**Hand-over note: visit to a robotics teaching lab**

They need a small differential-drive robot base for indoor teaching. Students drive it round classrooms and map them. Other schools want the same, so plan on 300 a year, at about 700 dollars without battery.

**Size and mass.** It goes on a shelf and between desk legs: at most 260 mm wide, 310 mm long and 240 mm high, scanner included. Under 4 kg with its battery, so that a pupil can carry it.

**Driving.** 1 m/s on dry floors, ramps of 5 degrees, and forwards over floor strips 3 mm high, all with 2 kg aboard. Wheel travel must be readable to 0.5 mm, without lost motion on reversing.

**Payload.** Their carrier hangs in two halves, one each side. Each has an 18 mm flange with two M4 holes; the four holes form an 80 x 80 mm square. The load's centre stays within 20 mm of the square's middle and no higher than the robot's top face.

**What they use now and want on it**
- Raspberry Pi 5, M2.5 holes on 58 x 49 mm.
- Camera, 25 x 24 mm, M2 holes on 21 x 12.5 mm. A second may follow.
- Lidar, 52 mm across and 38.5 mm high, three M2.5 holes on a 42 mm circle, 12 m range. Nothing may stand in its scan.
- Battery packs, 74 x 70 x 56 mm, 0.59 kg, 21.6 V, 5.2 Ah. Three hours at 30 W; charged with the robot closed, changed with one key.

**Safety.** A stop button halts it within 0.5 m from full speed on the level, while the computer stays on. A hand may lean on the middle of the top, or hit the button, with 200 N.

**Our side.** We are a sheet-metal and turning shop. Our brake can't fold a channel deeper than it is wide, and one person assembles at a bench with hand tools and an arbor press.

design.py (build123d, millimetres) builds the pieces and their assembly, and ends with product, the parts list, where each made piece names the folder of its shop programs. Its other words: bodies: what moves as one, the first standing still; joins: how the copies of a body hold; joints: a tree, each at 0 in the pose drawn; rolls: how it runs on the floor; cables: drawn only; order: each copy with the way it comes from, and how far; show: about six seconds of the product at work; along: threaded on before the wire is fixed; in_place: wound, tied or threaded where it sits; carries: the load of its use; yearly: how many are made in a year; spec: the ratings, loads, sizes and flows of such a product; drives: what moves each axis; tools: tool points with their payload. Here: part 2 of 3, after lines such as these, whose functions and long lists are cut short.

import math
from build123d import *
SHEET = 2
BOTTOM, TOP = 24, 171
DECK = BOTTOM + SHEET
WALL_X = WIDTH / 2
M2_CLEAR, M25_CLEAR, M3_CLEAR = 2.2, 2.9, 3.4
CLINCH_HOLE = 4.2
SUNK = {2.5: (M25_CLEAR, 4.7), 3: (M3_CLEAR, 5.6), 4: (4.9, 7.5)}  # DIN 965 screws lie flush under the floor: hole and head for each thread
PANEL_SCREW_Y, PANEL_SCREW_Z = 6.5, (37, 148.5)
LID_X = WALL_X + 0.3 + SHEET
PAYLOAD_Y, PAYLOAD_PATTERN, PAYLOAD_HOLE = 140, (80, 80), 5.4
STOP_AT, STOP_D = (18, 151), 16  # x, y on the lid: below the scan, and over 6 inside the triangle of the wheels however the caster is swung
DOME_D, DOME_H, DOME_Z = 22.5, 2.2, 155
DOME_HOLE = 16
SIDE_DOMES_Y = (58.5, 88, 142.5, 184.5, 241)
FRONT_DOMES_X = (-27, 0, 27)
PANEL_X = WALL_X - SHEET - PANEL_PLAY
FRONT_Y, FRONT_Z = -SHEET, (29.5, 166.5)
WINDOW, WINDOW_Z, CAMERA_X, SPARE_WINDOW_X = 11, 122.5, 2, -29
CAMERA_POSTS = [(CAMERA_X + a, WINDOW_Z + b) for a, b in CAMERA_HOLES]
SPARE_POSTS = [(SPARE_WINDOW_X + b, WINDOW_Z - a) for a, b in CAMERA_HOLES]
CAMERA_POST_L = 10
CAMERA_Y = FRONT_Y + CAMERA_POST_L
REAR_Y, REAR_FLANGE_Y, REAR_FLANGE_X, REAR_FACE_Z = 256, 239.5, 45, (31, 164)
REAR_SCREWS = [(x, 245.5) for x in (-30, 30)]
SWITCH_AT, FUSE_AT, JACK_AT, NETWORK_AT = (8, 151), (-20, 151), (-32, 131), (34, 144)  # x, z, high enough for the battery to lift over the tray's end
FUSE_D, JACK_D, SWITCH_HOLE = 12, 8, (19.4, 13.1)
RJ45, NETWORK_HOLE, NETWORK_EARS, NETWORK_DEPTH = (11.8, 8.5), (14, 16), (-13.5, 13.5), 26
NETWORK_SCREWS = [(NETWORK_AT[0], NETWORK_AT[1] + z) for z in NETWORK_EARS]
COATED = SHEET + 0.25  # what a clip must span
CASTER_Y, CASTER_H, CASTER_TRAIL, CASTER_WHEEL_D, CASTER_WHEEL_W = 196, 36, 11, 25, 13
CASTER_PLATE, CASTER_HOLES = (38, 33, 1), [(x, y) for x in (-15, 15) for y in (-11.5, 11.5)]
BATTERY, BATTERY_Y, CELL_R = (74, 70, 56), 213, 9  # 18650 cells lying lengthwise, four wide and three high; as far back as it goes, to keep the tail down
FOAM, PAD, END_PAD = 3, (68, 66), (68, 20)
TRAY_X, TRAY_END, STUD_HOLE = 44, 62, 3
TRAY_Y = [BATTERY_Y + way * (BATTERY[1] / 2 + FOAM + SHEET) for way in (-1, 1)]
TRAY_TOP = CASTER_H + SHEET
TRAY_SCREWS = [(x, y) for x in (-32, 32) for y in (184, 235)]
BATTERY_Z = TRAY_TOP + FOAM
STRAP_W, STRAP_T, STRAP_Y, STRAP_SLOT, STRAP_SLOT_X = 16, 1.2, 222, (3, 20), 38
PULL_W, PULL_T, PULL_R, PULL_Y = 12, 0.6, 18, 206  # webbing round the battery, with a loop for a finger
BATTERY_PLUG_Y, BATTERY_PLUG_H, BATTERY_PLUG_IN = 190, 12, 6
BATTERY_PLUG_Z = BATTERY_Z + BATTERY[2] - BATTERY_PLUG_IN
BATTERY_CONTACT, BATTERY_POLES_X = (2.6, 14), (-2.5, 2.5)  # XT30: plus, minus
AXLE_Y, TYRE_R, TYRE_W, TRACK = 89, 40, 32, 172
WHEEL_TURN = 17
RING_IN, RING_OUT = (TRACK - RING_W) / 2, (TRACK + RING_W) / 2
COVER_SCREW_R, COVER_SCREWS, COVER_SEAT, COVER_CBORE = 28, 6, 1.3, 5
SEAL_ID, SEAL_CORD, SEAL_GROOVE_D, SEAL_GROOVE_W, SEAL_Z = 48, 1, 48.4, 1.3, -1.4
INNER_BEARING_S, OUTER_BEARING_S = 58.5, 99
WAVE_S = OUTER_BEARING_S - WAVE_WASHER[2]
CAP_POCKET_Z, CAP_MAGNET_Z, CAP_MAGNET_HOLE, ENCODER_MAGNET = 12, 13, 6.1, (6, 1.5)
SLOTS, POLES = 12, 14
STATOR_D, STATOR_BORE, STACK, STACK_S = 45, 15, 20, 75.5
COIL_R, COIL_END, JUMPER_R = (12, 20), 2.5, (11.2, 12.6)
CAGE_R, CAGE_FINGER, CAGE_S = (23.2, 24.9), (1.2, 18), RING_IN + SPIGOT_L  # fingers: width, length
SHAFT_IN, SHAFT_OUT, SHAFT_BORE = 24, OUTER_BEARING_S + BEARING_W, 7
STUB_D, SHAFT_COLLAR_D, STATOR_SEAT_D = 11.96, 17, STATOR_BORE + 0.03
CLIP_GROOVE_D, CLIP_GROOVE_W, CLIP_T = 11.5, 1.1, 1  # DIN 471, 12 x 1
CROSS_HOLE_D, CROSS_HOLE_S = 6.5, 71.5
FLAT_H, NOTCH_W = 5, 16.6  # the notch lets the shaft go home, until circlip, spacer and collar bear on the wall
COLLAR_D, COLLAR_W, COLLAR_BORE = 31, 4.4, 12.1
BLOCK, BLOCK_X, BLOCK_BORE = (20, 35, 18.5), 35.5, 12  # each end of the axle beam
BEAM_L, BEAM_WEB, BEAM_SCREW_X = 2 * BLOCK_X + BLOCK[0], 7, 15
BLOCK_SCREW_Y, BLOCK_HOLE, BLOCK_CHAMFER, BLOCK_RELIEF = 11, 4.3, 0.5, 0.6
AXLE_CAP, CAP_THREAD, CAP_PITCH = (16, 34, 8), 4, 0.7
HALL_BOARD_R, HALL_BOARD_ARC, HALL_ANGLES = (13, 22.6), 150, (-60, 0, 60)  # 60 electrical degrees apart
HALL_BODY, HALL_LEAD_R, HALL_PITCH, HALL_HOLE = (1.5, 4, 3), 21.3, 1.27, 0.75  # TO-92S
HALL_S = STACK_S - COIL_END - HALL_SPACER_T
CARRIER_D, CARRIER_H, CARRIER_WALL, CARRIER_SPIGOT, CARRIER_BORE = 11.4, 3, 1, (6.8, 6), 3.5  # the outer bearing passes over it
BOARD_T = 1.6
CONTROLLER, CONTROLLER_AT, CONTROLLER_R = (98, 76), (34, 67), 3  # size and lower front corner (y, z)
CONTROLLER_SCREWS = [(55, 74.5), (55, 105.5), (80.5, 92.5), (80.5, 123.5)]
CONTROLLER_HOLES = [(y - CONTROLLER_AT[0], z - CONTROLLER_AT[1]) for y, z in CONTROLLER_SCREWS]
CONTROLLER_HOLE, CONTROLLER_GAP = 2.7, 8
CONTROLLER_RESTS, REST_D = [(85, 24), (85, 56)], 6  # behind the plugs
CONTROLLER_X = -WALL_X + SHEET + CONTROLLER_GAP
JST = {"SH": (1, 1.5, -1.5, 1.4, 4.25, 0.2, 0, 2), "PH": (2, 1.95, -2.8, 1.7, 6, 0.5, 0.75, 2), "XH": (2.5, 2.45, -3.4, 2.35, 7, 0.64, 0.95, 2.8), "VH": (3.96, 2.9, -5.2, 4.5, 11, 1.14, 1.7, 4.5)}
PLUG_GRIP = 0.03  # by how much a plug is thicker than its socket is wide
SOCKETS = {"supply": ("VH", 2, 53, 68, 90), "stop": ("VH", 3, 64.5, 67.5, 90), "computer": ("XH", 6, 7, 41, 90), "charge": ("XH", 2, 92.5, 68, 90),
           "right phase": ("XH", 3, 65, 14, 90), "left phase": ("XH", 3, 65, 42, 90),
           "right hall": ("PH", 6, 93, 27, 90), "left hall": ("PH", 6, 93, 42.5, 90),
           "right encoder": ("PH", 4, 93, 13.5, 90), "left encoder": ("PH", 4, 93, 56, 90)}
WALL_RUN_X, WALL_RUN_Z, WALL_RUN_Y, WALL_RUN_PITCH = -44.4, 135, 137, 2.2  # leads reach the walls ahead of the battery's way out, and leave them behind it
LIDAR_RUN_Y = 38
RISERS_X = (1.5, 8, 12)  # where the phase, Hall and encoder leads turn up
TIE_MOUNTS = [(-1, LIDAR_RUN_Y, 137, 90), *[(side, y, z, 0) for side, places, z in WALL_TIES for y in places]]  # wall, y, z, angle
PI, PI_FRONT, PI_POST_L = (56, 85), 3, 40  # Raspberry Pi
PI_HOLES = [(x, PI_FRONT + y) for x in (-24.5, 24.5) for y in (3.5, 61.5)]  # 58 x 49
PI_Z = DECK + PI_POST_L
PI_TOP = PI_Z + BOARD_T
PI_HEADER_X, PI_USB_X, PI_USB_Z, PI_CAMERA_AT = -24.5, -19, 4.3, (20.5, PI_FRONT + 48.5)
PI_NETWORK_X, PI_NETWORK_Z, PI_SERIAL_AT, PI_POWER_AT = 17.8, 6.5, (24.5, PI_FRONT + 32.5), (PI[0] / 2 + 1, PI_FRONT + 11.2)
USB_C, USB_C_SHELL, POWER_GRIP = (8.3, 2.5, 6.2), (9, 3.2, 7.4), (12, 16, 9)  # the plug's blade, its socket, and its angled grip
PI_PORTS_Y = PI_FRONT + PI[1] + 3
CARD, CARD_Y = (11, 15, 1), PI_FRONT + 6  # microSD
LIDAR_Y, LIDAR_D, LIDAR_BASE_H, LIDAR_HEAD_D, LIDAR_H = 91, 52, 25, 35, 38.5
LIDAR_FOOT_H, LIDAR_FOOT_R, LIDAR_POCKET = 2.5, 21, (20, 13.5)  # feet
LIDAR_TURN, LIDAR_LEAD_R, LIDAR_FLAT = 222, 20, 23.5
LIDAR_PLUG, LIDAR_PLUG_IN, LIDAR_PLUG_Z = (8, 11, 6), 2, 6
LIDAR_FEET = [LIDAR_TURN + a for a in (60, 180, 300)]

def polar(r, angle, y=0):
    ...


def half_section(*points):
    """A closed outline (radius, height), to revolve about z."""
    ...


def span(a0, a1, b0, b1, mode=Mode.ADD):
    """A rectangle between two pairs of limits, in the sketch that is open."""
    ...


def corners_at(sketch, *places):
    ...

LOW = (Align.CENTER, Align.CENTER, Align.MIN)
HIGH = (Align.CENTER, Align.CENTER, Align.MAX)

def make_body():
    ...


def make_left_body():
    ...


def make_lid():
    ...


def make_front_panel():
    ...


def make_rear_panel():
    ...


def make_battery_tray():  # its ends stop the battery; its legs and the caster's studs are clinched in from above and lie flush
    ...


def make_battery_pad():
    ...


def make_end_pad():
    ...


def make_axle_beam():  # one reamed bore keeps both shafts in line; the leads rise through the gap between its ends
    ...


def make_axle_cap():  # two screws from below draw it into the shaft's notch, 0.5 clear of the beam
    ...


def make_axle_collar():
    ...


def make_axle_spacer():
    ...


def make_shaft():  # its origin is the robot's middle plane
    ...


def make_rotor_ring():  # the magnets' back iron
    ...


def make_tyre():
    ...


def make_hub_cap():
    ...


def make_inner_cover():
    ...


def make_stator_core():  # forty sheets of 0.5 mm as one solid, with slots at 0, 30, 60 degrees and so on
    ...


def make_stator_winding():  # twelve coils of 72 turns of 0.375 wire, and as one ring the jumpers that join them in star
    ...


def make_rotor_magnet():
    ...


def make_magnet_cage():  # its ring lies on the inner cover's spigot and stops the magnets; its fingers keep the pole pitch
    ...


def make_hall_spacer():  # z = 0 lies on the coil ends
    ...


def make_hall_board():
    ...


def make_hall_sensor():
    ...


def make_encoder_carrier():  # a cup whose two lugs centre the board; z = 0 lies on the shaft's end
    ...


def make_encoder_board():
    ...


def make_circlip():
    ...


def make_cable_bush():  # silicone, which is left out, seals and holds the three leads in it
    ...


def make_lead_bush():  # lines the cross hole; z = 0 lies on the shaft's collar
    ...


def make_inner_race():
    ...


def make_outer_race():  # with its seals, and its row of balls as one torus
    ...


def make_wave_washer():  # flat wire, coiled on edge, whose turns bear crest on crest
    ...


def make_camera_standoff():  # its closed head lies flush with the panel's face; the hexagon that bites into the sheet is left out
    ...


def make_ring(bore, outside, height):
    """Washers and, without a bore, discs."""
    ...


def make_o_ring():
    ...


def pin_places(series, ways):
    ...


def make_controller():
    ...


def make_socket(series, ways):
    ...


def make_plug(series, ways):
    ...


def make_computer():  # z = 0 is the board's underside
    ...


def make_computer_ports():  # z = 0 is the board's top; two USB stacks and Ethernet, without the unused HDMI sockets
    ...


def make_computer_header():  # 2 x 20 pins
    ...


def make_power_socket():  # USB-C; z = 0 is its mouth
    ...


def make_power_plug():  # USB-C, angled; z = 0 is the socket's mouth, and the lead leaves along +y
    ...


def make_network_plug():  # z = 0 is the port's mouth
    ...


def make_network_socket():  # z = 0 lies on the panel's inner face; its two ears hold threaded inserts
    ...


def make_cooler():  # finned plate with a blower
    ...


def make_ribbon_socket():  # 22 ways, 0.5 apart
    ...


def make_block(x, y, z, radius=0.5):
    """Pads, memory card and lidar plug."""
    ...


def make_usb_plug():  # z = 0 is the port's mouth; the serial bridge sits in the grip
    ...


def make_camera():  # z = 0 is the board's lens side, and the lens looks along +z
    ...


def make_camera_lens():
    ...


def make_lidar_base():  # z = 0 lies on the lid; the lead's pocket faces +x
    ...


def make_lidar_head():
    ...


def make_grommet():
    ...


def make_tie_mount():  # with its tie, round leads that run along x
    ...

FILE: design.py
def make_dome_plug():  # z = 0 lies on the sheet; four barbed legs catch behind it
    rim, leg = DOME_D / 2, DOME_HOLE / 2 - 0.1
    with BuildPart() as plug:
        with BuildSketch(Plane.XZ):
            with BuildLine():
                Polyline((0, DOME_H), (0, 0), (leg - 0.9, 0), (leg - 0.9, -6), (leg - 0.3, -6), (leg + 0.5, -COATED - 0.6), (leg + 0.5, -COATED), (leg, -COATED), (leg, 0), (rim, 0), (rim, 0.6))
                RadiusArc((rim, 0.6), (rim - 0.7, 1.3), -0.8)
                TangentArc((0, DOME_H), (rim - 0.7, 1.3), tangent=(1, 0))
            make_face()
        revolve(axis=Axis.Z)
        Box(DOME_D, 2, 7, align=HIGH, mode=Mode.SUBTRACT)
        Box(2, DOME_D, 7, align=HIGH, mode=Mode.SUBTRACT)
    return plug.part


def make_caster_plate():  # z = 0 is the floor, under the swivel
    under = CASTER_H - CASTER_PLATE[2]
    with BuildPart() as plate:
        with BuildSketch(Plane.XY.offset(under)):
            RectangleRounded(*CASTER_PLATE[:2], 3)
            with Locations(*CASTER_HOLES):
                Circle(M3_CLEAR / 2, mode=Mode.SUBTRACT)
        extrude(amount=CASTER_PLATE[2])
        revolve(half_section((0, under), (13, under), (12, 31.05), (3, 31.05), (3, 28.95), (5, 28.95), (5, 27.8), (0, 27.8)), Axis.Z)  # ball race and king pin
    return plate.part


def make_caster_fork():
    axle_z, inside = CASTER_WHEEL_D / 2, CASTER_WHEEL_W / 2 + 0.5
    with BuildPart() as fork:
        with BuildSketch(Plane.YZ.offset(inside)) as leg:
            Polygon((-9, 30), (0, 23), (0, 6), (CASTER_TRAIL + 5, 6), (CASTER_TRAIL + 5, 16), (10, 30), align=None)
            fillet(corners_at(leg, (0, 6), (CASTER_TRAIL + 5, 6)), 4)
        extrude(amount=1.5)
        mirror(about=Plane.YZ)
        revolve(half_section((3.05, 29), (13.5, 29), (13.5, 31), (3.05, 31)), Axis.Z)
        with Locations((0, CASTER_TRAIL, axle_z)):
            Cylinder(2, 2 * inside + 5, rotation=(0, 90, 0))
    return fork.part


def make_caster_wheel():
    with BuildPart() as wheel:
        Cylinder(CASTER_WHEEL_D / 2, CASTER_WHEEL_W)
        fillet(wheel.edges().filter_by(GeomType.CIRCLE), 3)
        Cylinder(4, CASTER_WHEEL_W + 0.8)
        Hole(2.05)
    return wheel.part


def make_battery():  # with its XT30 socket on top
    with BuildPart() as battery:
        with BuildSketch(Plane.XZ):
            RectangleRounded(BATTERY[0], BATTERY[2], CELL_R, align=(Align.CENTER, Align.MIN))
        extrude(amount=BATTERY[1] / 2, both=True)
        extrude(Pos(0, BATTERY_PLUG_Y - BATTERY_Y, BATTERY[2] - BATTERY_PLUG_IN) * xt30_outline(), amount=BATTERY_PLUG_IN, mode=Mode.SUBTRACT)
    return battery.part


def xt30_outline(grip=0):
    with BuildSketch() as outline:
        Rectangle(10.2 + grip, 5.2 + grip)
        chamfer(outline.vertices().group_by(Axis.X)[0], 1.5)
    return outline.sketch


def make_battery_plug():
    with BuildPart() as plug:
        extrude(xt30_outline(PLUG_GRIP), amount=BATTERY_PLUG_H)
        with Locations(*[(x, 0, BATTERY_PLUG_H) for x in BATTERY_POLES_X]):
            Hole(BATTERY_CONTACT[0] / 2 - 0.02)
    return plug.part


def make_strap():  # z = 0 is the tray's underside; its ends, which overlap by 130, close as one loop
    half, height = BATTERY[0] / 2, BATTERY_Z + BATTERY[2] - CASTER_H
    with BuildPart() as strap:
        for grown, mode in ((STRAP_T, Mode.ADD), (0, Mode.SUBTRACT)):
            with BuildSketch(Plane.XZ) as section:
                span(-half - grown, half + grown, -grown, height + grown)
                fillet(section.vertices().group_by(Axis.Y)[-1], CELL_R + grown)
                fillet(section.vertices().group_by(Axis.Y)[0], 0.3 + grown)
            extrude(amount=STRAP_W / 2, both=True, mode=mode)
    return strap.part


def make_pull_loop():  # z = 0 is the battery's underside; the band's overlap and the loop's stitches are left out
    width, _, height = BATTERY
    with BuildPart() as loop:
        with BuildSketch(Plane.XZ):
            with Locations((0, height)):
                Circle(PULL_R + PULL_T)
                Circle(PULL_R, mode=Mode.SUBTRACT)
            with Locations((0, height / 2)):
                RectangleRounded(width + 2 * PULL_T, height + 2 * PULL_T, CELL_R + PULL_T)
                RectangleRounded(width, height, CELL_R, mode=Mode.SUBTRACT)
        extrude(amount=PULL_W / 2, both=True)
    return loop.part


def make_stop_switch():  # the lid's face is z = 0
    with BuildPart() as switch:
        revolve(half_section((0, 6), (10, 6), (10, 0), (STOP_D / 2, 0), (STOP_D / 2, -12), (7, -12), (7, -24), (0, -24)), Axis.Z)
        with Locations((0, 0, -24)), GridLocations(6, 6, 2, 2):  # two contacts
            Box(2.8, 0.6, 6, align=HIGH)
    return switch.part


def make_stop_knob():  # a mushroom, whose dome takes a palm's push on its axis
    with BuildPart() as knob:
        with BuildSketch(Plane.XZ) as section:
            with BuildLine():
                Polyline((0, 19), (0, 6), (6, 6), (6, 11), (14, 11), (14, 14))
                TangentArc((0, 19), (14, 14), tangent=(1, 0))
            make_face()
            fillet(corners_at(section, (14, 14)), 2)
        revolve(axis=Axis.Z)
    return knob.part


def make_main_switch():
    with BuildPart() as switch:
        Box(21, 15, 2, align=LOW)
        Box(19, 12.7, 11, align=HIGH)
        with BuildSketch(Plane.XZ):
            Polygon((-8.3, 2), (8.3, 2), (8.3, 5.1), (-8.3, 3), align=None)
        extrude(amount=5, both=True)
        with BuildSketch(Plane.XZ):  # spring clips
            Polygon((9, -COATED), (10.2, -COATED), (9, -8), align=None)
            mirror(about=Plane.YZ)
        extrude(amount=2, both=True)
        with Locations((-3.5, 0, -11), (3.5, 0, -11)):
            Box(0.8, 4.8, 6, align=HIGH)
    return switch.part


def make_fuse_holder():
    with BuildPart() as holder:
        revolve(half_section((0, 9), (5.5, 9), (5.5, 3), (7.5, 3), (7.5, 0), (FUSE_D / 2, 0), (FUSE_D / 2, -10), (5, -10), (5, -22), (0, -22)), Axis.Z)
        with Locations((-3, 0, -22), (3, 0, -22)):
            Box(0.6, 2.8, 5, align=HIGH)
    return holder.part


def make_charge_socket():
    with BuildPart() as socket:
        revolve(half_section((2.85, 2), (5, 2), (5, 0), (JACK_D / 2, 0), (JACK_D / 2, -8), (3.25, -8), (3.25, -13), (0, -13), (0, 0), (1, 0), (1, -7), (2.85, -7)), Axis.Z)
    return socket.part


# ---------------------------------------------------------------- fasteners
def make_screw(d, length, head_d, head_h, key, domed):
    with BuildPart() as screw:
        with BuildSketch(Plane.XZ):
            with BuildLine():
                rim, crown = (head_d / 2, 0.15 * head_h if domed else head_h - 0.1 * d), (0.6 * key if domed else head_d / 2 - 0.1 * d, head_h)
                Polyline(crown, (0, head_h), (0, -length), (0.38 * d, -length), (d / 2, 0.12 * d - length), (d / 2, 0), (head_d / 2, 0), rim)
                RadiusArc(rim, crown, -(0.55 * head_d if domed else 0.1 * d))
            make_face()
        revolve(axis=Axis.Z)
        with BuildSketch(Plane.XY.offset(head_h)):
            RegularPolygon(key / 2, 6, major_radius=False)
        extrude(amount=-0.55 * head_h, mode=Mode.SUBTRACT)
    return screw.part


def make_sunk_screw(d, length):  # z = 0 is the head's face
    head = SUNK[d][1] / 2
    with BuildPart() as screw:
        revolve(half_section((0, 0), (head, 0), (d / 2, d / 2 - head), (d / 2, 0.12 * d - length), (0.38 * d, -length), (0, -length)), Axis.Z)
        for angle in (0, 90):  # cross recess
            with BuildSketch(Plane.XZ.rotated((0, 0, angle))):
                Polygon((-0.55 * d, 0), (-0.15 * d, -0.55 * d), (0.15 * d, -0.55 * d), (0.55 * d, 0), align=None)
            extrude(amount=0.1 * d, both=True, mode=Mode.SUBTRACT)
    return screw.part


def make_hexagon(thread, flats, height):
    """Nuts and threaded spacers."""
    with BuildPart() as nut:
        with BuildSketch():
            RegularPolygon(flats / 2, 6, major_radius=False)
            Circle(thread / 2, mode=Mode.SUBTRACT)
        extrude(amount=height)
    return nut.part


def make_lock_nut(thread, flats, hexagon, height):
    with BuildPart() as nut:
        add(make_hexagon(thread, flats, hexagon))
        revolve(half_section((thread / 2, hexagon), (0.47 * flats, hexagon), (0.4 * flats, height), (thread / 2, height)), Axis.Z)
    return nut.part


def make_clinch_nut(thread, hole, across, height):
    with BuildPart() as nut:
        revolve(half_section((thread / 2, -0.9), (hole / 2, -0.9), (hole / 2, 0), (across / 2, 0), (across / 2, height), (thread / 2, height)), Axis.Z)
    return nut.part


def make_stud(d, length):  # z = 0 lies flush with the sheet's far face; the head that is sunk in the sheet is left out
    with BuildPart() as stud:
        Cylinder(d / 2, length, align=LOW)
        chamfer(stud.edges().sort_by(Axis.Z)[-1], 0.12 * d)
    return stud.part


# ---------------------------------------------------------------- places
BLOCK_SCREWS = [(x, AXLE_Y + y) for x in (-BLOCK_X, BLOCK_X) for y in (-BLOCK_SCREW_Y, BLOCK_SCREW_Y)]
BEAM_SCREWS = [(x, AXLE_Y + y) for x in (-BEAM_SCREW_X, BEAM_SCREW_X) for y in (-BLOCK_SCREW_Y, BLOCK_SCREW_Y)]
CASTER_STUDS = [(x, CASTER_Y + y) for x, y in CASTER_HOLES]
FLOOR_SCREWS = {2.5: PI_HOLES, 3: REAR_SCREWS + TRAY_SCREWS, 4: BLOCK_SCREWS + BEAM_SCREWS}
PAYLOAD_NUTS = [(a * PAYLOAD_PATTERN[0] / 2, PAYLOAD_Y + b * PAYLOAD_PATTERN[1] / 2) for a in (-1, 1) for b in (-1, 1)]
LIDAR_SCREWS = [polar(LIDAR_FOOT_R, a, LIDAR_Y) for a in LIDAR_FEET]
GROMMET_AT = polar(LIDAR_LEAD_R, LIDAR_TURN, LIDAR_Y)
SIDES = (-1, 1)  # right, left
UP, DOWN, FORWARD, BACK = (0, 0, 1), (0, 0, -1), (0, -1, 0), (0, 1, 0)
OVER = Rot(180, 0, 0)


def facing(at, way):
    """A place whose z points along way."""
    return Plane(at, x_dir=(0, 1, 0) if way[0] else (1, 0, 0), z_dir=way).location


def on_axle(side, station, turn=0):
    return Plane((side * station, AXLE_Y, TYRE_R), x_dir=UP, z_dir=(side, 0, 0)).location * Rot(0, 0, turn)


def on_controller(name, lift=0):
    _, _, u, v, angle = SOCKETS[name]
    return CONTROLLER_PLACE * Location((u, v, BOARD_T + lift), angle)


def on_rear(at, depth=0):
    return facing((at[0], REAR_Y - depth, at[1]), BACK)


CONTROLLER_PLACE = facing((CONTROLLER_X, *CONTROLLER_AT), (1, 0, 0))
LIDAR_PLACE = Location((0, LIDAR_Y, TOP), LIDAR_TURN)
STOP_PLACE = Location((*STOP_AT, TOP))
POWER_PLACE = facing((*PI_POWER_AT, PI_TOP + USB_C_SHELL[1] / 2), (1, 0, 0))
SERIAL_PLACE = Location((*PI_SERIAL_AT, PI_TOP), 90)
CAMERA_PLACE = facing((CAMERA_X, CAMERA_Y, WINDOW_Z), FORWARD)
COVER_SCREW_PLACES = [Pos(*polar(COVER_SCREW_R, 360 * k / COVER_SCREWS), COVER_SEAT) for k in range(COVER_SCREWS)]

if __name__ == "__main__":
    button_m3x6, button_m3x10 = (make_screw(3, length, 5.7, 1.65, 2, True) for length in (6, 10))
    button_m25, sunk_m25, sunk_m3 = make_screw(2.5, 6, 4.7, 1.4, 1.5, True), make_sunk_screw(2.5, 8), make_sunk_screw(3, 6)
    sunk_m4x10, sunk_m4x30 = (make_sunk_screw(4, length) for length in (10, 30))
    cap_m2 = make_screw(2, 5, 3.8, 2, 1.5, False)
    cap_m25x6, cap_m25x16 = (make_screw(2.5, length, 4.5, 2.5, 2, False) for length in (6, 16))
    clinch_nut, payload_nut = make_clinch_nut(3, CLINCH_HOLE, 6.3, 1.5), make_clinch_nut(4, PAYLOAD_HOLE, 7.9, 2)
    tray_leg, caster_stud, caster_nut, end_pad = make_ring(3, CLINCH_HOLE, TRAY_TOP - DECK), make_stud(3, 8), make_lock_nut(3, 5.5, 2.4, 4), make_end_pad()
    dome_plug, magnet, hall_sensor, o_ring = make_dome_plug(), make_rotor_magnet(), make_hall_sensor(), make_o_ring()
    inner_race, outer_race = make_inner_race(), make_outer_race()
    camera_post, pi_post, spacer = make_camera_standoff(), make_hexagon(2.5, 5, PI_POST_L), make_hexagon(2.5, 5, CONTROLLER_GAP)
    washer, lock_nut, rest = make_ring(2.7, 6, 0.5), make_lock_nut(2.5, 5, 2, 2.75), make_ring(0, REST_D, CONTROLLER_GAP)
    lead_bush, battery_contact, tie_mount = make_lead_bush(), make_ring(0, *BATTERY_CONTACT), make_tie_mount()

    def both(piece, station, turn=0, inward=False):
        """A copy on the right wheel, then one on the left."""
        return [on_axle(side, station, turn) * (OVER if inward else Location()) * piece for side in SIDES]

    def plugged(make, *names):
        piece = make(*SOCKETS[names[0]][:2])
        return [on_controller(name) * piece for name in names]

    axle_cap = make_axle_cap()
    assembly = Compound(children=[
        Location() * make_body(),  # Body-1
        Location() * make_left_body(),  # Left body-1
        Location() * make_lid(),  # Lid-1
        Location() * make_front_panel(),  # Front panel-1
        Location() * make_rear_panel(),  # Rear panel-1
        Location() * make_battery_tray(),  # Battery tray-1
        Location((0, BATTERY_Y, TRAY_TOP)) * make_battery_pad(),  # Battery pad-1
        *[facing((0, y, TRAY_END - END_PAD[1] / 2), way) * end_pad for y, way in ((TRAY_Y[0] + SHEET, BACK), (TRAY_Y[1] - SHEET, FORWARD))],  # End pad
        *[facing((x, FRONT_Y, DOME_Z), FORWARD) * dome_plug for x in FRONT_DOMES_X],  # Dome plug
        *[facing((s * LID_X, y, DOME_Z), (s, 0, 0)) * dome_plug for s in SIDES for y in SIDE_DOMES_Y],  # Dome plug
        *[facing((s * (PANEL_X - SHEET), PANEL_SCREW_Y, z), (-s, 0, 0)) * clinch_nut for z in PANEL_SCREW_Z for s in SIDES],  # Clinch nut
        *[facing((x, y, DECK + SHEET), UP) * clinch_nut for x, y in REAR_SCREWS],  # Clinch nut
        *[facing((x, y, TOP - 2 * SHEET), DOWN) * clinch_nut for x, y in REAR_SCREWS],  # Clinch nut
        *[facing((x, y, TOP - SHEET), DOWN) * payload_nut for x, y in PAYLOAD_NUTS],  # Payload nut
        *[facing((x, y, TRAY_TOP), DOWN) * tray_leg for x, y in TRAY_SCREWS],  # Tray leg
        *[facing((s * WALL_X, PANEL_SCREW_Y, PANEL_SCREW_Z[0]), (s, 0, 0)) * button_m3x6 for s in SIDES],  # Shell screw
        *[facing((x, y, TOP), UP) * button_m3x6 for x, y in REAR_SCREWS],  # Shell screw
        *[on_rear(at) * button_m3x6 for at in NETWORK_SCREWS],  # Shell screw
        *[facing((x, y, BOTTOM), DOWN) * sunk_m3 for x, y in FLOOR_SCREWS[3]],  # Floor screw
        *[facing((s * LID_X, PANEL_SCREW_Y, PANEL_SCREW_Z[1]), (s, 0, 0)) * button_m3x10 for s in SIDES],  # Skirt screw
        Location((0, AXLE_Y, DECK)) * make_axle_beam(),  # Axle beam-1
        *[facing((x, y, BOTTOM), DOWN) * sunk_m4x10 for x, y in BEAM_SCREWS],  # Beam screw
        *[Location((s * BLOCK_X, AXLE_Y, TYRE_R + FLAT_H)) * axle_cap for s in SIDES],  # Axle cap
        *[facing((x, y, BOTTOM), DOWN) * sunk_m4x30 for x, y in BLOCK_SCREWS],  # Clamp screw
        *both(make_axle_collar(), WALL_X),  # Axle collar
        *both(make_axle_spacer(), WALL_X + COLLAR_W),  # Axle spacer
        *both(make_shaft(), 0),  # Shaft
        *both(make_cable_bush(), SHAFT_IN),  # Cable bush
        *[facing((s * CROSS_HOLE_S, AXLE_Y, TYRE_R + way[2] * SHAFT_COLLAR_D / 2), way) * lead_bush for s in SIDES for way in (UP, DOWN)],  # Lead bush
        *both(make_circlip(), INNER_BEARING_S - CLIP_T),  # Circlip
        *both(make_stator_core(), STACK_S),  # Stator core
        *both(make_stator_winding(), STACK_S),  # Stator winding
        *both(make_hall_spacer(), STACK_S - COIL_END, inward=True),  # Hall spacer
        *both(make_hall_board(), HALL_S, inward=True),  # Hall board
        *[on_axle(s, STACK_S, a) * Pos(HALL_LEAD_R, 0) * hall_sensor for s in SIDES for a in HALL_ANGLES],  # Hall sensor
        *both(make_encoder_carrier(), SHAFT_OUT),  # Encoder carrier
        *both(make_encoder_board(), SHAFT_OUT + CARRIER_H),  # Encoder board
        *[on_axle(s, at) * inner_race for s in SIDES for at in (INNER_BEARING_S, OUTER_BEARING_S)],  # Bearing inner ring
        *[on_axle(s, at) * outer_race for s in SIDES for at in (INNER_BEARING_S, OUTER_BEARING_S)],  # Bearing outer ring
        *both(make_wave_washer(), WAVE_S),  # Wave washer
        *both(make_rotor_ring(), TRACK / 2, WHEEL_TURN),  # Rotor ring
        *both(make_tyre(), TRACK / 2, WHEEL_TURN),  # Tyre
        *both(make_magnet_cage(), CAGE_S),  # Magnet cage
        *[on_axle(s, STACK_S, 360 * k / POLES) * magnet for s in SIDES for k in range(0, POLES, 2)],  # North magnet
        *[on_axle(s, STACK_S, 360 * k / POLES) * magnet for s in SIDES for k in range(1, POLES, 2)],  # South magnet
        *both(make_hub_cap(), RING_OUT, WHEEL_TURN),  # Hub cap
        *both(make_inner_cover(), RING_IN, WHEEL_TURN, inward=True),  # Inner cover
        *[on_axle(s, at) * o_ring for s in SIDES for at in (RING_IN - SEAL_Z, RING_OUT + SEAL_Z)],  # Cover seal
        *both(make_ring(0, *ENCODER_MAGNET), RING_OUT + CAP_MAGNET_Z, inward=True),  # Encoder magnet
        *[face * at * cap_m25x6 for s in SIDES for face in (on_axle(s, RING_IN, WHEEL_TURN) * OVER, on_axle(s, RING_OUT, WHEEL_TURN)) for at in COVER_SCREW_PLACES],  # Cover screw
        Location((0, CASTER_Y, 0)) * make_caster_plate(),  # Caster plate-1
        Location((0, CASTER_Y, 0)) * make_caster_fork(),  # Caster fork-1
        facing((0, CASTER_Y + CASTER_TRAIL, CASTER_WHEEL_D / 2), (1, 0, 0)) * make_caster_wheel(),  # Caster wheel-1
        *[facing((x, y, TRAY_TOP), DOWN) * caster_stud for x, y in CASTER_STUDS],  # Caster stud
        *[facing((x, y, CASTER_H - CASTER_PLATE[2]), DOWN) * caster_nut for x, y in CASTER_STUDS],  # Caster nut
        Location((0, BATTERY_Y, BATTERY_Z)) * make_battery(),  # Battery-1
        Location((0, BATTERY_PLUG_Y, BATTERY_PLUG_Z)) * make_battery_plug(),  # Battery plug-1
        *[Location((x, BATTERY_PLUG_Y, BATTERY_PLUG_Z)) * battery_contact for x in BATTERY_POLES_X],  # Battery contact
        Location((0, STRAP_Y, CASTER_H)) * make_strap(),  # Battery strap-1
        Location((0, PULL_Y, BATTERY_Z)) * make_pull_loop(),  # Pull loop-1
        CONTROLLER_PLACE * make_controller(),  # Controller-1
        *[CONTROLLER_PLACE * Pos(u, v, -CONTROLLER_GAP) * spacer for u, v in CONTROLLER_HOLES],  # Controller spacer
        *[CONTROLLER_PLACE * Pos(u, v, BOARD_T) * cap_m25x16 for u, v in CONTROLLER_HOLES],  # Controller screw
        *[facing((-WALL_X, y, z), (-1, 0, 0)) * washer for y, z in CONTROLLER_SCREWS],  # Controller washer
        *[facing((-WALL_X - 0.5, y, z), (-1, 0, 0)) * lock_nut for y, z in CONTROLLER_SCREWS],  # Controller nut
        *[CONTROLLER_PLACE * Pos(u, v, -CONTROLLER_GAP) * rest for u, v in CONTROLLER_RESTS],  # Controller rest
        *[facing((s * (WALL_X - SHEET), y, z), (-s, 0, 0)) * Rot(0, 0, angle) * tie_mount for s, y, z, angle in TIE_MOUNTS],  # Tie mount
        *plugged(make_socket, "supply"),  # Supply socket
        *plugged(make_plug, "supply"),  # Supply plug
        *plugged(make_socket, "stop"),  # Stop socket
        *plugged(make_plug, "stop"),  # Stop plug
        *plugged(make_socket, "charge"),  # Charger socket
        *plugged(make_plug, "charge"),  # Charger plug
        *plugged(make_socket, "computer"),  # Link socket
        *plugged(make_plug, "computer"),  # Link plug
        *plugged(make_socket, "right phase", "left phase"),  # Phase socket
        *plugged(make_plug, "right phase", "left phase"),  # Phase plug
        *plugged(make_socket, "right hall", "left hall"),  # Hall socket
        *plugged(make_plug, "right hall", "left hall"),  # Hall plug
        *plugged(make_socket, "right encoder", "left encoder"),  # Encoder socket
        *plugged(make_plug, "right encoder", "left encoder"),  # Encoder plug
        *[Location((x, y, DECK)) * pi_post for x, y in PI_HOLES],  # Computer post
        *[facing((x, y, BOTTOM), DOWN) * sunk_m25 for x, y in PI_HOLES],  # Post screw
        *[facing((x, y, PI_TOP), UP) * button_m25 for x, y in PI_HOLES],  # Small screw
        *[facing((x, y, TOP - SHEET), DOWN) * button_m25 for x, y in LIDAR_SCREWS],  # Small screw
        Location((0, 0, PI_Z)) * make_computer(),  # Computer-1
        Location((0, 0, PI_TOP)) * make_computer_ports(),  # Computer ports-1
        Location((0, 0, PI_TOP)) * make_computer_header(),  # Computer header-1
        Location((0, 0, PI_TOP)) * make_cooler(),  # Cooler-1
        Location((*PI_CAMERA_AT, PI_TOP)) * make_ribbon_socket(),  # Ribbon socket-1
        Location((0, CARD_Y, PI_Z - CARD[2])) * make_block(*CARD),  # Memory card-1
        POWER_PLACE * make_power_socket(),  # Power socket-1
        POWER_PLACE * make_power_plug(),  # Power plug-1
        SERIAL_PLACE * make_socket("SH", 3),  # Serial socket-1
        SERIAL_PLACE * make_plug("SH", 3),  # Serial plug-1
        facing((PI_NETWORK_X, PI_PORTS_Y, PI_TOP + PI_NETWORK_Z), BACK) * make_network_plug(),  # Network plug-1
        on_rear(NETWORK_AT, SHEET) * make_network_socket(),  # Network socket-1
        facing((PI_USB_X, PI_PORTS_Y, PI_TOP + PI_USB_Z), BACK) * make_usb_plug(),  # Lidar USB plug-1
        *[facing((x, FRONT_Y, z), BACK) * camera_post for x, z in CAMERA_POSTS + SPARE_POSTS],  # Camera standoff
        CAMERA_PLACE * make_camera(),  # Camera-1
        CAMERA_PLACE * make_camera_lens(),  # Camera lens-1

        *[facing((x, CAMERA_Y + 1, z), BACK) * cap_m2 for x, z in CAMERA_POSTS],  # Camera screw
        LIDAR_PLACE * make_lidar_base(),  # Lidar base-1
        LIDAR_PLACE * make_lidar_head(),  # Lidar head-1
        LIDAR_PLACE * Pos(LIDAR_LEAD_R - LIDAR_PLUG_IN, 0, LIDAR_PLUG_Z) * make_block(*LIDAR_PLUG),  # Lidar plug-1
        Location((*GROMMET_AT, TOP - SHEET)) * make_grommet(),  # Grommet-1
        STOP_PLACE * make_stop_switch(),  # Stop switch-1
        STOP_PLACE * make_stop_knob(),  # Stop knob-1
        STOP_PLACE * Pos(0, 0, -SHEET - 3) * make_hexagon(STOP_D, 19, 3),  # Stop nut-1
        on_rear(SWITCH_AT) * make_main_switch(),  # Main switch-1
        on_rear(FUSE_AT) * make_fuse_holder(),  # Fuse holder-1
        on_rear(FUSE_AT, SHEET + 3) * make_hexagon(FUSE_D, 14, 3),  # Fuse nut-1
        on_rear(JACK_AT) * make_charge_socket(),  # Charge socket-1
        on_rear(JACK_AT, SHEET + 4) * make_hexagon(JACK_D, 13, 4),  # Charge nut-1
    ])


# ---------------------------------------------------------------- leads
def lead(d, finish, *corners):
    """A lead on the frame through corners, which are rounded to 3.3 diameters."""
    corners, radius = [Vector(c) for c in corners], max(3.3 * d, 4)
    ways = [(b - a).normalized() for a, b in zip(corners, corners[1:])]
    points = [(corners[0], ways[0])]
    for corner, before, after in zip(corners[1:], ways, ways[1:]):
        half = math.radians(before.get_angle(after)) / 2
        run = radius * math.tan(half)
        points += [(corner - before * run, before), (corner + (after - before).normalized() * radius * (1 / math.cos(half) - 1), (before + after).normalized()), (corner + after * run, after)]
    points.append((corners[-1], ways[-1]))
    return {"d": d, "finish": finish, "through": [["frame", [round(v, 2) for v in at], [round(v, 3) for v in way]] for at, way in points]}


def plug_top(name, way=None):
    """Where a lead enters a plug on the controller: its middle, or the given way."""
    series, ways, *_ = SOCKETS[name]
    along = 0 if way is None else pin_places(series, ways)[way][0]
    return (on_controller(name, JST[series][4] + JST[series][7]) * Pos(along, 0)).position


def motor_leads(side, name):
    """Phase, Hall and encoder leads: out of the shaft, up behind the computer, and into the controller."""
    def in_hub(up, across, station):
        return (on_axle(side, station) * Pos(up, -side * across)).position

    starts = {"phase": (2.6, "black rubber", [in_hub(-JUMPER_R[0], 0, CROSS_HOLE_S + 1.5), in_hub(-1.1, 0, CROSS_HOLE_S + 1.5)]),
              "hall": (2, "grey plastic", [in_hub(HALL_BOARD_R[0], -1.1, HALL_S - 0.8), in_hub(0.9, -1.1, CROSS_HOLE_S + 1.8)]),
              "encoder": (1.8, "white plastic", [in_hub(0, 0, SHAFT_OUT + CARRIER_H), in_hub(0, 0, 92), in_hub(1, 1.05, 78)])}
    leads = []
    for (kind, (d, finish, start)), riser in zip(starts.items(), RISERS_X):
        x, end, bore = side * riser, plug_top(f"{name} {kind}"), start[-1]
        leads.append(lead(d, finish, *start, (x, bore.Y, bore.Z), (x, end.Y, 58), (x, end.Y, end.Z), end))
    return leads


def along_wall(d, finish, z, before, end_y, after):
    """A lead that passes round the controller's rear edge, and at height z through the tie mounts of the right wall, as far as end_y."""
    return lead(d, finish, *before, (WALL_RUN_X, WALL_RUN_Y, z), (WALL_RUN_X, end_y, z), *after)


def battery_pole(x):
    return Vector(x, BATTERY_PLUG_Y, BATTERY_PLUG_Z + BATTERY_CONTACT[1])


def harness():
    (fuse_x, fuse_z), (switch_x, switch_z), (jack_x, jack_z), (network_x, network_z) = FUSE_AT, SWITCH_AT, JACK_AT, NETWORK_AT
    fuse_y, switch_y, jack_y, (hole_x, hole_y), (plus_x, minus_x) = REAR_Y - 27, REAR_Y - 17, REAR_Y - 13, GROMMET_AT, BATTERY_POLES_X
    charger_z, pack_z, minus_z, plus_z = (WALL_RUN_Z + (lane - 1.5) * WALL_RUN_PITCH for lane in range(4))
    minus, plus, stop, charger, pack = plug_top("supply", 0), plug_top("supply", 1), plug_top("stop"), plug_top("charge", 0), plug_top("charge", 1)
    serial, five_volts, power = plug_top("computer", 1), plug_top("computer", 4), (POWER_PLACE * Pos(0, POWER_GRIP[1] - USB_C_SHELL[1], POWER_GRIP[2] / 2)).position
    usb, network = Vector(PI_USB_X, PI_PORTS_Y + 18, PI_TOP + PI_USB_Z), Vector(PI_NETWORK_X, PI_PORTS_Y + 16, PI_TOP + PI_NETWORK_Z)
    return [
        *motor_leads(-1, "right"), *motor_leads(1, "left"),
        # Battery, fuse, main switch and controller. The battery plug's three leads all come from behind, so that it folds back over the rear panel when pulled.
        lead(2, "red plastic", battery_pole(plus_x), (plus_x, BATTERY_PLUG_Y, 124), (fuse_x - 3, 216, fuse_z), (fuse_x - 3, fuse_y, fuse_z)),
        lead(2, "red plastic", (fuse_x + 3, fuse_y + 2, fuse_z), (switch_x - 3.5, fuse_y + 2, fuse_z), (switch_x - 3.5, switch_y, switch_z)),
        along_wall(2, "red plastic", plus_z, [plus, (-15, plus.Y, plus.Z), (-15, 99, 144), (-15, WALL_RUN_Y, 144)], switch_y + 2,
                   [(switch_x + 3.5, switch_y + 2, plus_z), (switch_x + 3.5, switch_y + 2, switch_z - 2)]),
        along_wall(2, "black plastic", minus_z, [minus, (-11, minus.Y, minus.Z), (-11, 96, 142), (-11, WALL_RUN_Y, 140)], 236,
                   [(minus_x, 236, minus_z), (minus_x, BATTERY_PLUG_Y, 124), battery_pole(minus_x)]),
        # Charge socket, the controller's blocking diode, and back to the fuse
        along_wall(1.5, "red plastic", charger_z, [charger, (-23, charger.Y, charger.Z), (-23, WALL_RUN_Y, charger_z)], 231, [(jack_x - 1.5, 237, jack_z), (jack_x - 1.5, jack_y, jack_z)]),
        along_wall(1.5, "orange plastic", pack_z, [pack, (-23, pack.Y, pack.Z), (-23, WALL_RUN_Y, pack_z)], fuse_y + 4, [(fuse_x + 3, fuse_y + 4, pack_z), (fuse_x + 3, fuse_y + 4, fuse_z - 1)]),
        lead(1.5, "black plastic", (jack_x + 1.5, jack_y, jack_z), (jack_x + 1.5, 230, jack_z), (minus_x, 214, 124), (minus_x, BATTERY_PLUG_Y + 4, 118), battery_pole(minus_x)),
        lead(4.5, "orange plastic", stop, (32, stop.Y, stop.Z), (32, 110, 90), (*STOP_AT, 90), (*STOP_AT, TOP - 24)),
        # Computer: supply, serial link, network, camera and lidar
        lead(3.2, "black rubber", five_volts, (-8, five_volts.Y, five_volts.Z), (12, power.Y, 100), (power.X, power.Y, 100), power),
        lead(1.8, "grey plastic", serial, (-8, serial.Y, serial.Z), (*PI_SERIAL_AT, 92), (*PI_SERIAL_AT, PI_TOP + JST["SH"][4] + JST["SH"][7])),
        lead(3.8, "blue plastic", network, (network.X, 120, network.Z), (-WALL_RUN_X, 138, network.Z), (-WALL_RUN_X, 138, network_z), (-WALL_RUN_X, 213, network_z),
             (network_x, 221, network_z), (network_x, REAR_Y - SHEET - NETWORK_DEPTH, network_z)),
        lead(0.3, "white plastic", (CAMERA_X - 9.25, CAMERA_Y + 2.3, WINDOW_Z), (-14, CAMERA_Y + 2.3, WINDOW_Z), (-14, 28, WINDOW_Z), (PI_CAMERA_AT[0], 28, WINDOW_Z),
             (*PI_CAMERA_AT, 110), (*PI_CAMERA_AT, PI_TOP)),
        lead(3.2, "black rubber", (hole_x, hole_y, TOP + LIDAR_PLUG_Z), (hole_x, hole_y, 152), (hole_x, 125, 152), (30, 125, 152), (30, LIDAR_RUN_Y, 152), (WALL_RUN_X, LIDAR_RUN_Y, 152),
             (WALL_RUN_X, LIDAR_RUN_Y, 58), (WALL_RUN_X, 126, 58), (usb.X, 126, usb.Z), usb),
    ]


# ---------------------------------------------------------------- product
def copies(name, first, last=None):
    return [f"{name}-{k}" for k in range(first, (last or first) + 1)]


def of_wheel(k, name, count=1):
    """The copies of a piece on the right wheel (k = 0) or the left (k = 1)."""
    return copies(name, k * count + 1, (k + 1) * count)


def put(names, way, travel):
    return {"put": [names] if isinstance(names, str) else names, "from": list(way), "travel": travel}


def magnets(k):
    return of_wheel(k, "North magnet", POLES // 2) + of_wheel(k, "South magnet", POLES // 2)


def rotor(k):
    return magnets(k) + [name for piece, count in (("Rotor ring", 1), ("Tyre", 1), ("Hub cap", 1), ("Inner cover", 1), ("Magnet cage", 1), ("Cover seal", 2), ("Encoder magnet", 1),
                                                   ("Cover screw", 2 * COVER_SCREWS), ("Bearing outer ring", 2)) for name in of_wheel(k, piece, count)]


def wheel_joins(k):
    one = lambda name: f"{name}-{k + 1}"
    return [[one("Stator core"), one("Shaft"), "press"], [one("Hall spacer"), one("Stator winding"), "glue"], [one("Hall board"), one("Hall spacer"), "glue"],
            [one("Circlip"), one("Shaft"), "snap"], [one("Encoder carrier"), one("Shaft"), "glue"], [one("Encoder board"), one("Encoder carrier"), "glue"],
            [one("Tyre"), one("Rotor ring"), "overmould"], [one("Encoder magnet"), one("Hub cap"), "glue"],
            *[[name, one(cover), "press"] for name, cover in zip(of_wheel(k, "Bearing outer ring", 2), ("Inner cover", "Hub cap"))],
            *[[name, one("Shaft"), "press"] for name in [one("Cable bush"), *of_wheel(k, "Lead bush", 2)]],
            *[[name, one("Hall board"), "solder"] for name in of_wheel(k, "Hall sensor", 3)],
            *[[name, one("Rotor ring"), "glue"] for name in [one("Magnet cage"), *magnets(k)]]]


def wheel_steps(k):
    one = lambda name: f"{name}-{k + 1}"
    out, back, screws = (SIDES[k], 0, 0), (-SIDES[k], 0, 0), of_wheel(k, "Cover screw", 2 * COVER_SCREWS)
    bearing = lambda n: [f"Bearing inner ring-{2 * k + n}", f"Bearing outer ring-{2 * k + n}"]
    return {"group": f"wheel {k + 1}", "steps": [
        {"put": [one("Shaft")]}, put(f"Lead bush-{2 * k + 1}", UP, 8), put(f"Lead bush-{2 * k + 2}", DOWN, 8),
        put([one("Stator core"), one("Stator winding")], out, 40), put(of_wheel(k, "Hall sensor", 3), back, 15), put(one("Hall spacer"), back, 55), put(one("Hall board"), back, 55),
        put(one("Encoder carrier"), out, 12), put(one("Encoder board"), out, 8),
        {"group": f"inner cover {k + 1}", "steps": [{"put": [one("Inner cover")]}, put(bearing(1), out, 20), put(f"Cover seal-{2 * k + 1}", out, 8)]},
        {"group": f"rotor {k + 1}", "steps": [
            {"put": [one("Rotor ring")]}, {"put": [one("Tyre")], "in_place": "poured"}, put(f"@inner cover {k + 1}", back, 10), put(screws[:COVER_SCREWS], back, 15),
            put(one("Magnet cage"), out, 35), put(magnets(k), out, 35)]},
        {"group": f"cap {k + 1}", "steps": [{"put": [one("Hub cap")]}, put(one("Encoder magnet"), back, 20), put(bearing(2), back, 15), put(f"Cover seal-{2 * k + 2}", back, 8)]},
        # The shaft is in the inner bearing 22 mm before the stator reaches the magnets, and so keeps them off the teeth.
        put(f"@rotor {k + 1}", back, 85), put(one("Circlip"), back, 40), put(one("Wave washer"), out, 18), put(f"@cap {k + 1}", out, 20), put(screws[COVER_SCREWS:], out, 15),
        put(one("Axle spacer"), back, 40), put(one("Axle collar"), back, 35), put(one("Cable bush"), back, 10)]}


def bought(name, finish, grams=None, **more):
    return {"bought": name, "finish": finish, **({"grams": grams} if grams else {}), **more}


def thread(d, pitch, start, end, male=False, at=(0, 0)):
    return {"male": male, "d": d, "pitch": pitch, "from": [*at, start], "to": [*at, end]}


def sunk_screw(d, pitch, length):
    return bought(f"countersunk screw DIN 965 M{d}x{length}", BRIGHT, material="stainless steel 304", threads=[thread(d, pitch, (d - SUNK[d][1]) / 2, -length, True)])


BLUE, BRIGHT = "#1f35b5 paint", "stainless steel"
STATOR_UNIT = "wound stator 45 x 20, 12 slots, for a brushless motor 24 V 12 W, 0.45 N m per A, 5.4 ohm"
COMPUTER_UNIT = "Raspberry Pi 5, 4 GB, 5 V 12 W, with active cooler and microSD card"
CAMERA_UNIT = "camera module 25 x 24, 3.3 V"
LIDAR_UNIT = "time-of-flight lidar N10, 12 m, 5 V 1 W, with its scan motor and lead"
NETWORK_UNIT = "panel-mount RJ45 extension lead, slim, 0.3 m"
CASTER_UNIT = "swivel caster 25 mm, plate 38 x 33, polyamide wheel, 20 kg"  # a palm on the stop puts 155 N on it
STOP_UNIT = "emergency stop switch 16 mm, latching, two normally closed contacts, 30 V 10 A"
CONNECTORS = {"Supply": ("supply", 1), "Stop": ("stop", 1), "Charger": ("charge", 1), "Link": ("computer", 1), "Phase": ("right phase", 2), "Hall": ("right hall", 2), "Encoder": ("right encoder", 2)}
SOCKET_COPIES = [name for kind, (_, count) in CONNECTORS.items() for name in copies(f"{kind} socket", 1, count)]
PLUG_COPIES = [name.replace("socket", "plug") for name in SOCKET_COPIES]
COMPUTER_SOCKETS = ["Computer ports-1", "Computer header-1", "Ribbon socket-1", "Power socket-1", "Serial socket-1"]
RIGHT, LEFT = (-1, 0, 0), (1, 0, 0)

product = {
    "name": "Compact differential-drive robot base",
    "yearly": 300,
    "pieces": {
        "Body": {"folder": "body", "material": "aluminium 5052-H32", "finish": BLUE},
        "Left body": {"folder": "left_body", "material": "aluminium 5052-H32", "finish": BLUE},
        "Lid": {"folder": "lid", "material": "aluminium 5052-H32", "finish": BLUE},
        "Front panel": {"folder": "front_panel", "material": "aluminium 5052-H32", "finish": BLUE},
        "Rear panel": {"folder": "rear_panel", "material": "aluminium 5052-H32", "finish": BLUE},
        "Battery tray": {"folder": "battery_tray", "material": "aluminium 5052-H32", "finish": "aluminium"},
        "Battery pad": {"folder": "battery_pad", "material": "foam", "finish": "black rubber"},
        "End pad": {"folder": "end_pad", "material": "foam", "finish": "black rubber"},
        "Axle beam": {"folder": "axle_beam", "material": "aluminium 6061-T6", "finish": "aluminium",
                      "threads": [thread(CAP_THREAD, CAP_PITCH, 0, BEAM_WEB, at=(x, y - AXLE_Y)) for x, y in BEAM_SCREWS]},
        "Axle cap": {"folder": "axle_cap", "material": "aluminium 6061-T6", "finish": "aluminium",
                     "threads": [thread(CAP_THREAD, CAP_PITCH, 0, AXLE_CAP[2], at=(0, y)) for y in (-BLOCK_SCREW_Y, BLOCK_SCREW_Y)]},
        "Axle collar": {"folder": "axle_collar", "material": "stainless steel 303", "finish": BRIGHT},
        "Axle spacer": {"folder": "axle_spacer", "material": "stainless steel 303", "finish": BRIGHT},
        "Shaft": {"folder": "shaft", "material": "steel C45", "finish": "blackened steel"},
        "Rotor ring": {"folder": "rotor_ring", "material": "mild steel S235", "finish": "blackened steel"},
        "Tyre": {"folder": "tyre", "material": "rubber NR", "finish": "black rubber"},
        "Hub cap": {"folder": "hub_cap", "material": "aluminium 6061-T6", "finish": "aluminium"},
        "Inner cover": {"folder": "inner_cover", "material": "aluminium 6061-T6", "finish": "aluminium"},
        "Encoder carrier": {"folder": "encoder_carrier", "material": "PA12", "finish": "grey plastic"},
        "Magnet cage": {"folder": "magnet_cage", "material": "PA12", "finish": "grey plastic"},
        "Hall spacer": {"folder": "hall_spacer", "material": "PA12", "finish": "grey plastic"},
        "Hall board": {"folder": "hall_board", "material": "FR4", "finish": "green plastic"},
        "Encoder board": {"folder": "encoder_board", "material": "FR4", "finish": "green plastic"},
        "Controller": {"folder": "controller", "material": "FR4", "finish": "green plastic"},
        "Stator core": bought(STATOR_UNIT, "steel", 135, material="electrical steel M400-50A"),
        "Stator winding": bought(STATOR_UNIT, "copper", 55, material="copper"),
        **{f"{pole} magnet": bought(f"arc magnet N42, R25 x R23 x 20, 22 degrees, {pole.lower()} pole inside", "nickel", 2.7) for pole in ("North", "South")},
        "Encoder magnet": {"bought": "MAGNET 6x1.5"},  # magnetised across its diameter
        "Hall sensor": bought("bipolar Hall latch DRV5013ADQLPG, 3.3 V", "black plastic", 0.1),
        # 6001-2RS C3: the pressed outer ring takes up to 0.011 of a clearance of 0.011 to 0.025.
        "Bearing inner ring": {"bought": "BEARING 6001"},
        "Bearing outer ring": {"bought": "BEARING 6001"},
        "Wave washer": bought("bearing preload wave washer for a 12 mm shaft, three turns crest to crest, 45 N", "blackened steel", 0.4, material="spring steel", flexible=True),
        "Circlip": bought("circlip DIN 471 12x1", "blackened steel", 0.5, material="spring steel", flexible=True),
        "Cover seal": {"bought": "ORING 48x1"},
        "Cable bush": bought("rubber cable bush 7 mm", "black rubber", 0.2, material="rubber NBR"),
        "Lead bush": bought("rubber lead bush for a 6.5 mm hole", "black rubber", 0.1, material="rubber NBR"),
        "Tie mount": bought("self-adhesive tie mount 12 x 12 with cable tie", "black plastic", 0.4, material="PA6"),
        "Dome plug": bought("dome plug for a 16 mm hole, nylon", "#1c1c1e plastic", 1.1, material="PA6"),
        "Caster plate": bought(CASTER_UNIT, "zinc steel", 16),
        "Caster fork": bought(CASTER_UNIT, "zinc steel", 14),
        "Caster wheel": bought(CASTER_UNIT, "grey plastic", 7),
        "Battery": bought("lithium-ion battery pack 6S2P, 21.6 V 5.2 Ah, with protection board and thermistor", "black plastic", 590),
        "Battery plug": bought("XT30 plug, 15 A", "yellow plastic", 0.5, material="PA6"),
        "Battery contact": bought("XT30 plug, 15 A", "brass", 0.3, material="brass C360"),
        "Battery strap": bought("hook-and-loop strap 16 x 400", "black fabric", 5, material="fabric"),
        "Pull loop": bought("webbing battery band 12 x 300 with pull loop", "red fabric", 2, material="fabric"),
        **{f"{kind} {part}": bought("JST {} {}-way {}".format(*SOCKETS[name][:2], part), "white plastic", 0.6, material="PA6") for kind, (name, _) in CONNECTORS.items() for part in ("socket", "plug")},
        "Computer": bought(COMPUTER_UNIT, "green plastic", 25),
        "Computer ports": bought(COMPUTER_UNIT, "nickel", 17),
        "Computer header": bought(COMPUTER_UNIT, "black plastic", 3),
        "Cooler": bought(COMPUTER_UNIT, "aluminium", 24),
        "Ribbon socket": bought(COMPUTER_UNIT, "white plastic", 0.3),
        "Memory card": bought(COMPUTER_UNIT, "black plastic", 0.3),
        "Power socket": bought(COMPUTER_UNIT, "nickel", 0.7),
        "Serial socket": bought(COMPUTER_UNIT, "white plastic", 0.1),
        "Power plug": bought("angled USB-C plug, 5 A", "black plastic", 3),
        "Serial plug": bought("JST SH 3-way plug", "white plastic", 0.1, material="PA6"),
        "Network plug": bought("RJ45 plug with latch and boot", "black plastic", 3),
        "Network socket": bought(NETWORK_UNIT, "black plastic", 10, threads=[thread(3, 0.5, 0, -6, at=(0, y)) for y in NETWORK_EARS]),
        "Lidar USB plug": bought("USB-A plug with serial bridge", "black plastic", 5),
        "Camera": bought(CAMERA_UNIT, "black plastic", 2.5),
        "Camera lens": bought(CAMERA_UNIT, "black plastic", 0.5),
        "Lidar base": bought(LIDAR_UNIT, "#0c0c0e plastic", 44, threads=[thread(2.5, 0.45, 0, 6, at=polar(LIDAR_FOOT_R, a - LIDAR_TURN)) for a in LIDAR_FEET]),
        "Lidar head": bought(LIDAR_UNIT, "#0c0c0e plastic", 15),
        "Lidar plug": bought("keyed 6-way plug of the lidar's lead", "light grey plastic", 1),
        "Grommet": bought("slit rubber grommet for a 14 mm hole and a 3.2 mm lead", "black rubber", 1.1, material="rubber NBR"),
        "Stop switch": bought(STOP_UNIT, "black plastic", 12, threads=[thread(STOP_D, 1, 0, -12, True)]),
        "Stop knob": bought(STOP_UNIT, "red plastic", 5),
        "Stop nut": bought("panel nut M16x1", "black plastic", 1, threads=[thread(STOP_D, 1, 0, 3)]),
        "Main switch": {"bought": "SWITCH rocker"},
        "Fuse holder": bought("panel fuse holder 5 x 20 with fuse T 6.3 A", "black plastic", 6, threads=[thread(FUSE_D, 1, 0, -10, True)]),
        "Fuse nut": bought("panel nut M12x1", "black plastic", 1, threads=[thread(FUSE_D, 1, 0, 3)]),
        "Charge socket": {"bought": "JACK 5.5x2.1"},
        "Charge nut": {"bought": "ISO4035 M8x1"},
        "Clinch nut": {"bought": "CLINCH M3"},
        "Payload nut": {"bought": "CLINCH M4"},
        "Tray leg": {"bought": "STANDOFF M3x12"},
        "Caster stud": {"bought": "STUD M3x8"},
        "Caster nut": {"bought": "ISO10511 M3"},
        "Camera standoff": bought("flush self-clinching standoff M2x10", BLUE, 0.8, material="mild steel S235", threads=[thread(2, 0.4, CAMERA_POST_L, 3)]),
        "Computer post": bought("hexagon spacer M2.5 x 40, female, black anodised", "black paint", 2, material="aluminium 6061-T6", threads=[thread(2.5, 0.45, 0, 8), thread(2.5, 0.45, PI_POST_L, PI_POST_L - 8)]),
        "Controller spacer": bought("hexagon spacer M2.5 x 8, female", "brass", 1.1, material="brass C360", threads=[thread(2.5, 0.45, 0, CONTROLLER_GAP)]),
        "Controller rest": bought("self-adhesive board support 6 x 8, nylon", "white plastic", 0.3, material="PA6"),
        # Shell, floor, beam, clamp and cover screws are set with medium thread locker.
        "Shell screw": bought("ISO7380 M3x6", BRIGHT),
        "Skirt screw": bought("ISO7380 M3x10", BRIGHT),
        "Small screw": bought("ISO7380 M2.5x6", BRIGHT),
        "Post screw": sunk_screw(2.5, 0.45, 8),
        "Floor screw": sunk_screw(3, 0.5, 6),
        "Beam screw": sunk_screw(CAP_THREAD, CAP_PITCH, 10),
        "Clamp screw": sunk_screw(CAP_THREAD, CAP_PITCH, 30),
        "Cover screw": bought("ISO4762 M2.5x6", "blackened steel"),
        "Camera screw": {"bought": "ISO4762 M2x5"},
        "Controller screw": bought("ISO4762 M2.5x16", BRIGHT),
        "Controller washer": bought("ISO7089 M2.5", BRIGHT),
        "Controller nut": bought("ISO10511 M2.5", BRIGHT),
    },
    "bodies": {"frame": ["Body-1"], "right wheel": rotor(0), "left wheel": rotor(1), "caster fork": ["Caster fork-1"], "caster wheel": ["Caster wheel-1"], "lidar head": ["Lidar head-1"]},
    "joins": [
        *wheel_joins(0), *wheel_joins(1),
        # Nuts, studs and standoffs are clinched, the sheet flowing into a groove, and before the panels are coated, with the threads masked
        *[[name, "Front panel-1", "press"] for name in copies("Clinch nut", 1, 4) + copies("Camera standoff", 1, 8)],
        *[[name, "Rear panel-1", "press"] for name in copies("Clinch nut", 5, 8)],
        *[[name, "Battery tray-1", "press"] for name in copies("Tray leg", 1, 4) + copies("Caster stud", 1, 4)],
        *[[name, "Lid-1", "press"] for name in copies("Payload nut", 1, 4)],
        *[[name, "Front panel-1", "snap"] for name in copies("Dome plug", 1, 3)],
        *[[name, "Lid-1", "snap"] for name in copies("Dome plug", 4, 13)],
        ["Main switch-1", "Rear panel-1", "snap"], ["Grommet-1", "Lid-1", "snap"],
        *[[name, "Controller-1", "solder"] for name in SOCKET_COPIES],
        *[[name, "Controller-1", "glue"] for name in copies("Controller rest", 1, 2)],
        *[[name, "Body-1", "glue"] for name in copies("Tie mount", 1, 4)],
        *[[name, "Left body-1", "glue"] for name in copies("Tie mount", 5, 6)],
        *[[name, "Battery tray-1", "glue"] for name in ["Battery pad-1", *copies("End pad", 1, 2)]],
        # Plugs and card are pushed in by hand and pull out again; sprung contacts hold them, and a latch the two VH plugs and the network plug
        *[[plug, socket, "press"] for plug, socket in zip(PLUG_COPIES, SOCKET_COPIES)],
        ["Battery plug-1", "Battery-1", "press"], ["Power plug-1", "Power socket-1", "press"], ["Serial plug-1", "Serial socket-1", "press"], ["Memory card-1", "Computer-1", "press"],
        ["Lidar USB plug-1", "Computer ports-1", "press"], ["Network plug-1", "Computer ports-1", "press"], ["Lidar plug-1", "Lidar base-1", "press"],
        *[[name, "Battery plug-1", "press"] for name in copies("Battery contact", 1, 2)],
        ["Battery strap-1", "Battery-1", "tie"], ["Battery strap-1", "Battery tray-1", "tie"], ["Pull loop-1", "Battery-1", "tie"],  # closed by hook and loop
        *[[name, "Computer-1", "solder"] for name in COMPUTER_SOCKETS],
        ["Cooler-1", "Computer-1", "glue"],  # two sprung push pins hold it on tacky thermal pads
    ],
    "joints": [
        {"name": "right wheel", "type": "hinge", "on": "frame", "moves": "right wheel", "at": [-TRACK / 2, AXLE_Y, TYRE_R], "axis": [1, 0, 0]},
        {"name": "left wheel", "type": "hinge", "on": "frame", "moves": "left wheel", "at": [TRACK / 2, AXLE_Y, TYRE_R], "axis": [1, 0, 0]},
        {"name": "caster swivel", "type": "hinge", "on": "frame", "moves": "caster fork", "at": [0, CASTER_Y, 30], "axis": [0, 0, 1]},
        {"name": "caster wheel", "type": "hinge", "on": "caster fork", "moves": "caster wheel", "at": [0, CASTER_Y + CASTER_TRAIL, CASTER_WHEEL_D / 2], "axis": [1, 0, 0]},
        {"name": "lidar", "type": "hinge", "on": "frame", "moves": "lidar head", "at": [0, LIDAR_Y, TOP + 20], "axis": [0, 0, 1]},
    ],
    # Direct drive at 0.45 N m per A: 0.7 A rated, 2.2 A peak; 240 rpm is 1 m/s and 11 V of back EMF.
    # Warm (6.7 ohm, and 0.55 in the bridge), the peak takes 16 V of a flat pack's 18, and 0.42 N m is left at full speed.
    # The mass centre lies 35 behind the axle and 66 high, so the caster lifts at 0.37 N m a wheel; with the payload in the middle of its room, at 0.5.
    # The payload's centre lies within 20 of the middle of its four nuts, and no higher than the lid: at the worst such place the caster lifts at 0.35 N m.
    # The peak is therefore for driving forward, over a sill: when braking or backing, the controller holds each wheel to the rated 0.3 N m.
    # With the payload, 0.5 m/s2 up a ramp of 5 degrees asks 0.19 N m of each wheel. Ratings and payload are estimates
    "drives": [
        {"joint": "right wheel", "by": ["Stator core-1", "Rotor ring-1"], "rated": 0.3, "peak": 1.0, "speed": 1440},
        {"joint": "left wheel", "by": ["Stator core-2", "Rotor ring-2"], "rated": 0.3, "peak": 1.0, "speed": 1440},
        {"joint": "lidar", "by": ["Lidar base-1", "Lidar head-1"], "rated": 0.002, "peak": 0.004, "speed": 3600},
    ],
    "tools": [{"on": "Lid-1", "at": [0, PAYLOAD_Y, TOP], "payload_kg": 2}],
    "carries": [{"on": ["Lid-1"], "newtons": 20}],
    "rolls": {"along": [0, -1, 0], "wheels": [["right wheel", "Tyre-1"], ["left wheel", "Tyre-2"], ["caster wheel", "Caster wheel-1"]]},
